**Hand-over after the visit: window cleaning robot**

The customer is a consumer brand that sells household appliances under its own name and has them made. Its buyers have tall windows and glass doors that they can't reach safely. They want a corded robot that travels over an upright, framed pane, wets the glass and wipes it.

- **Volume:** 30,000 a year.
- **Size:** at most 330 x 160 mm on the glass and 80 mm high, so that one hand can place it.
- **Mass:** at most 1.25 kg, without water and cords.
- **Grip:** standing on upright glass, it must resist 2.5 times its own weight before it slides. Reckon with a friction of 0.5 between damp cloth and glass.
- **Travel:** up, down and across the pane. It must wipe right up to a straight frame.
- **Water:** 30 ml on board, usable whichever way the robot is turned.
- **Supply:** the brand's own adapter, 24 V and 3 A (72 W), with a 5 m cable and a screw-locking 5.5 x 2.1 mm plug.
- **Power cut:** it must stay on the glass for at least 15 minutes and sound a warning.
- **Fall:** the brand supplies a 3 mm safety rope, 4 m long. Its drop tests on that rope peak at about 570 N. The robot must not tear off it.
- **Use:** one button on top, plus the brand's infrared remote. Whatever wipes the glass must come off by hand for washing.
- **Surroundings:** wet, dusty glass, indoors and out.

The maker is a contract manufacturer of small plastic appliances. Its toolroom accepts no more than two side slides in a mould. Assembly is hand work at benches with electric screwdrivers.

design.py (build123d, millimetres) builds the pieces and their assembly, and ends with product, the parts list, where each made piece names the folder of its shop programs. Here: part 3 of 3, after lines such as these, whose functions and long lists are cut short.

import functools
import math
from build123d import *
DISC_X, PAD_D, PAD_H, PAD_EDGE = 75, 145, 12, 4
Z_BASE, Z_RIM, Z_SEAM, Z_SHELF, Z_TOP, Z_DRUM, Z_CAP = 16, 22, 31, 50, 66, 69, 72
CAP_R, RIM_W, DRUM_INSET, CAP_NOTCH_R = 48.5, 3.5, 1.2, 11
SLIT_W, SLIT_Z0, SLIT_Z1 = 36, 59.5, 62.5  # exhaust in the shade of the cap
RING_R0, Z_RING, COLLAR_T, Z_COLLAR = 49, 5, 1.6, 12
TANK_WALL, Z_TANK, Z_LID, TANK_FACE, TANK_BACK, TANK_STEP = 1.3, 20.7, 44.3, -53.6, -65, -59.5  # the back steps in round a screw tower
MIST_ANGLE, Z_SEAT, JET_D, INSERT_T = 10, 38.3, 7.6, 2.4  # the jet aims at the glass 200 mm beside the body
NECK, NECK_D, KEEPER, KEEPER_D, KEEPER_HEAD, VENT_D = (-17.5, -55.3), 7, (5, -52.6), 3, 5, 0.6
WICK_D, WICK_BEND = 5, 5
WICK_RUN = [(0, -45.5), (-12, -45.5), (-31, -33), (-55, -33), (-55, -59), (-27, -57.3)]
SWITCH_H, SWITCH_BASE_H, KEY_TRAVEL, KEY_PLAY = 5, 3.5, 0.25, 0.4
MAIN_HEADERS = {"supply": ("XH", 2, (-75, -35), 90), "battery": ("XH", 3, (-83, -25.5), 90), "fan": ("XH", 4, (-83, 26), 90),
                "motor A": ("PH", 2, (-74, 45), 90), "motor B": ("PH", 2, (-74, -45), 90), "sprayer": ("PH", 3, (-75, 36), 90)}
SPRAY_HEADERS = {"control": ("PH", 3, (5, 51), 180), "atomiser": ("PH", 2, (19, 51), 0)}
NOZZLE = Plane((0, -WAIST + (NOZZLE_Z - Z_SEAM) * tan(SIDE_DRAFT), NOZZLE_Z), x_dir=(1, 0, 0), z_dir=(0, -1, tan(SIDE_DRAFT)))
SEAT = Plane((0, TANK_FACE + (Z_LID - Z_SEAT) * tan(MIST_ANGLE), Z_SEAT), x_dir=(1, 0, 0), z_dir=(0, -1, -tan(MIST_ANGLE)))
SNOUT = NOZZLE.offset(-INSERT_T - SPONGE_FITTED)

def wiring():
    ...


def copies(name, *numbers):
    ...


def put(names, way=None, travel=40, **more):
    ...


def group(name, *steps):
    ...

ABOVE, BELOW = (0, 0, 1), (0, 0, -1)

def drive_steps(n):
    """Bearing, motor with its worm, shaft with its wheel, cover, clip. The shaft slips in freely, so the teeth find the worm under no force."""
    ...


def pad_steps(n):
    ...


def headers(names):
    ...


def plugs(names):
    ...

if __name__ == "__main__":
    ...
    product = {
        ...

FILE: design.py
        "tools": [{"on": "Cloth-2", "at": [DISC_X, 0, 0], "payload_kg": 0}, {"on": "Tank-1", "at": [*NECK, Z_SEAT], "payload_kg": 0.0325}],
        # Rails: 24 V 3 A from the adapter by the supply lead, fuse F1 and diode D1; 14.8 V from the battery by its lead, fuse F2, switch Q1 and diode D2.
        #   When the mains fails or the cable is cut, D1 keeps the battery off the cable, the drives stop and the fan runs on: 29 W at 2.8 kPa, 17 minutes on 85% of 9.6 Wh.
        #   5 V and 3.3 V, 0.05 A, come from U5 and U6. U7 charges at 0.2 A to 16.8 V within 1% and then stops; the thermistor or the controller holds it off, as it does while the robot walks.
        #   Walking takes 2.8 A: fan 1.25, wiping drive 0.85, anchor drive 0.6, sprayer and logic 0.11. At the frame the anchor's drive stops and the other reaches 1.5 A: 2.9 A. The controller holds both drives together to 1.5 A.
        # Drive motors, 1 A, 1.5 A peak: bridges U2 and U3, by the leads motor A and motor B. Fan, 1.25 A, on the battery 2.4 A at most: its own driver, by the fan lead (bus, ground, PWM, speed).
        # Atomiser, 1.5 W: the sprayer board, by the sprayer and atomiser leads. Button (it stops the drives), lamps and infrared receiver: the panel board, by the ribbon.
        # Gyro, pressure sensor and sounder stand on the main board. No wire crosses a turning joint.
        "cables": wiring(),
        # The wheels are moulded over their hubs. The rope is threaded before it is knotted, and the ribbon is plugged in with the shell beside the chassis
        "order": [
            put("Chassis-1"), *drive_steps(1), *drive_steps(2),
            group("duct cover", put("Duct cover-1"), put("Duct gasket-1", BELOW, 5)), put("@duct cover", ABOVE),
            group("impeller", put("Impeller-1"), put("Impeller shroud-1", BELOW, 10)),
            group("fan unit", put("Fan housing-1"), put(["Fan stator-1", "Fan rotor-1"], ABOVE, 25), put(copies("Stator screw", 1, 2, 3), BELOW, 25), put("@impeller", BELOW, 20),
                  put("Impeller washer-1", BELOW, 15), put("Impeller nut-1", BELOW, 15)),
            put("@fan unit", ABOVE), put(copies("Fan screw", 1, 2, 3, 4), ABOVE),
            # The retainer is welded while an anvil can still back the tank's wall from inside
            group("sprayer", put("Tank-1"), *[put(c, SEAT.z_dir, 12) for c in ("Atomiser seal-1", "Atomiser-1", "Atomiser seal-2", "Atomiser retainer-1")],
                  put("Wick-1", in_place="threaded"), put("Tank lid-1", ABOVE, 10), put("Sponge washer-1", ABOVE, 10), put("Sponge washer-2", SNOUT.z_dir, 10)),
            put("@sprayer", ABOVE), put(copies("Tank screw", 1, 2), BELOW, 15), put("Pressure tube-1", ABOVE),
            group("main board", put("Main board-1"), put(headers([*MAIN_HEADERS, "ribbon main"]), ABOVE, 10), put("Pressure sensor-1", BELOW, 10)),
            put("@main board", ABOVE),
            group("sprayer board", put("Sprayer board-1"), put(headers(SPRAY_HEADERS), ABOVE, 10)),
            put("@sprayer board", ABOVE), put(copies("Board screw", *range(1, 7)), ABOVE),
            put("Battery pad-1", ABOVE), put("Battery-1", ABOVE), put(plugs([*MAIN_HEADERS, *SPRAY_HEADERS]), ABOVE), put(plugs(["ribbon main"]), path=[[-5, 0, 0], [0, 0, 30]]),
            put("Rope washer-1", path=[[-0.5, 0, 0], [0, 0, 30]]), put("Rope knot-1", in_place="tied"), put("Cord grommet-1", ABOVE),
            group("panel", put("Panel board-1"), put(["Switch base-1", "Switch stem-1"], ABOVE, 10), put(headers(["ribbon panel"]), ABOVE, 10), put(plugs(["ribbon panel"]), (-1, 0, 0), 10)),
            group("top", put("Shell-1"), put(["Window-1", "Button-1"], BELOW), put("@panel", BELOW), put(copies("Panel screw", 1, 2), BELOW), put("Cap rim-1", ABOVE, 10),
                  put("Cap-1", ABOVE, 15), put(copies("Cap screw", 1, 2, 3), BELOW)),
            put("@top", ABOVE, 50), put(copies("Shell screw", *range(1, 7)), BELOW, 50), put("Nozzle insert-1", NOZZLE.z_dir, 10), put("Filler plug-1", ABOVE, 15),
            *pad_steps(1), *pad_steps(2),
        ],
        "show": [{"move": {"button": KEY_TRAVEL}, "seconds": 0.3}, {"move": {"button": 0, "fan": -720}, "seconds": 0.5}, {"light": True, "seconds": 0.2},
                 *[{"move": {"disc A": swing, "disc B": wipe, "fan": fan}, "seconds": seconds}
                   for swing, wipe, fan, seconds in ((35, -420, -3600, 1.2), (-35, 300, -7920, 2), (0, -360, -11880, 1.8))]],
        "stands": False,
        "mounted": ["Cloth-1"],
        "spec": {"size": [2 * DISC_X + PAD_D, PAD_D, Z_CAP], "grams": 1100, "volts": 24, "watts": 72,
                 "loads": [{"joint": "disc A", "newton_metres": 1.3}, {"joint": "disc B", "newton_metres": 1.3}],
                 "flows": [{"of": "air", "bar": 0.03, "in": [x, 35, Z_RING], "out": [0, CAP_R - 2, (SLIT_Z0 + SLIT_Z1) / 2], "bore": 2.5} for x in (-DISC_X + 10, DISC_X - 10)]
                 + [{"of": "water", "bar": 0, "in": [*NECK, Z_LID - 3], "out": [WICK_D, WICK_RUN[0][1], Z_SEAT], "bore": 4}]},  # to the wick's head, which feeds the mesh
    }
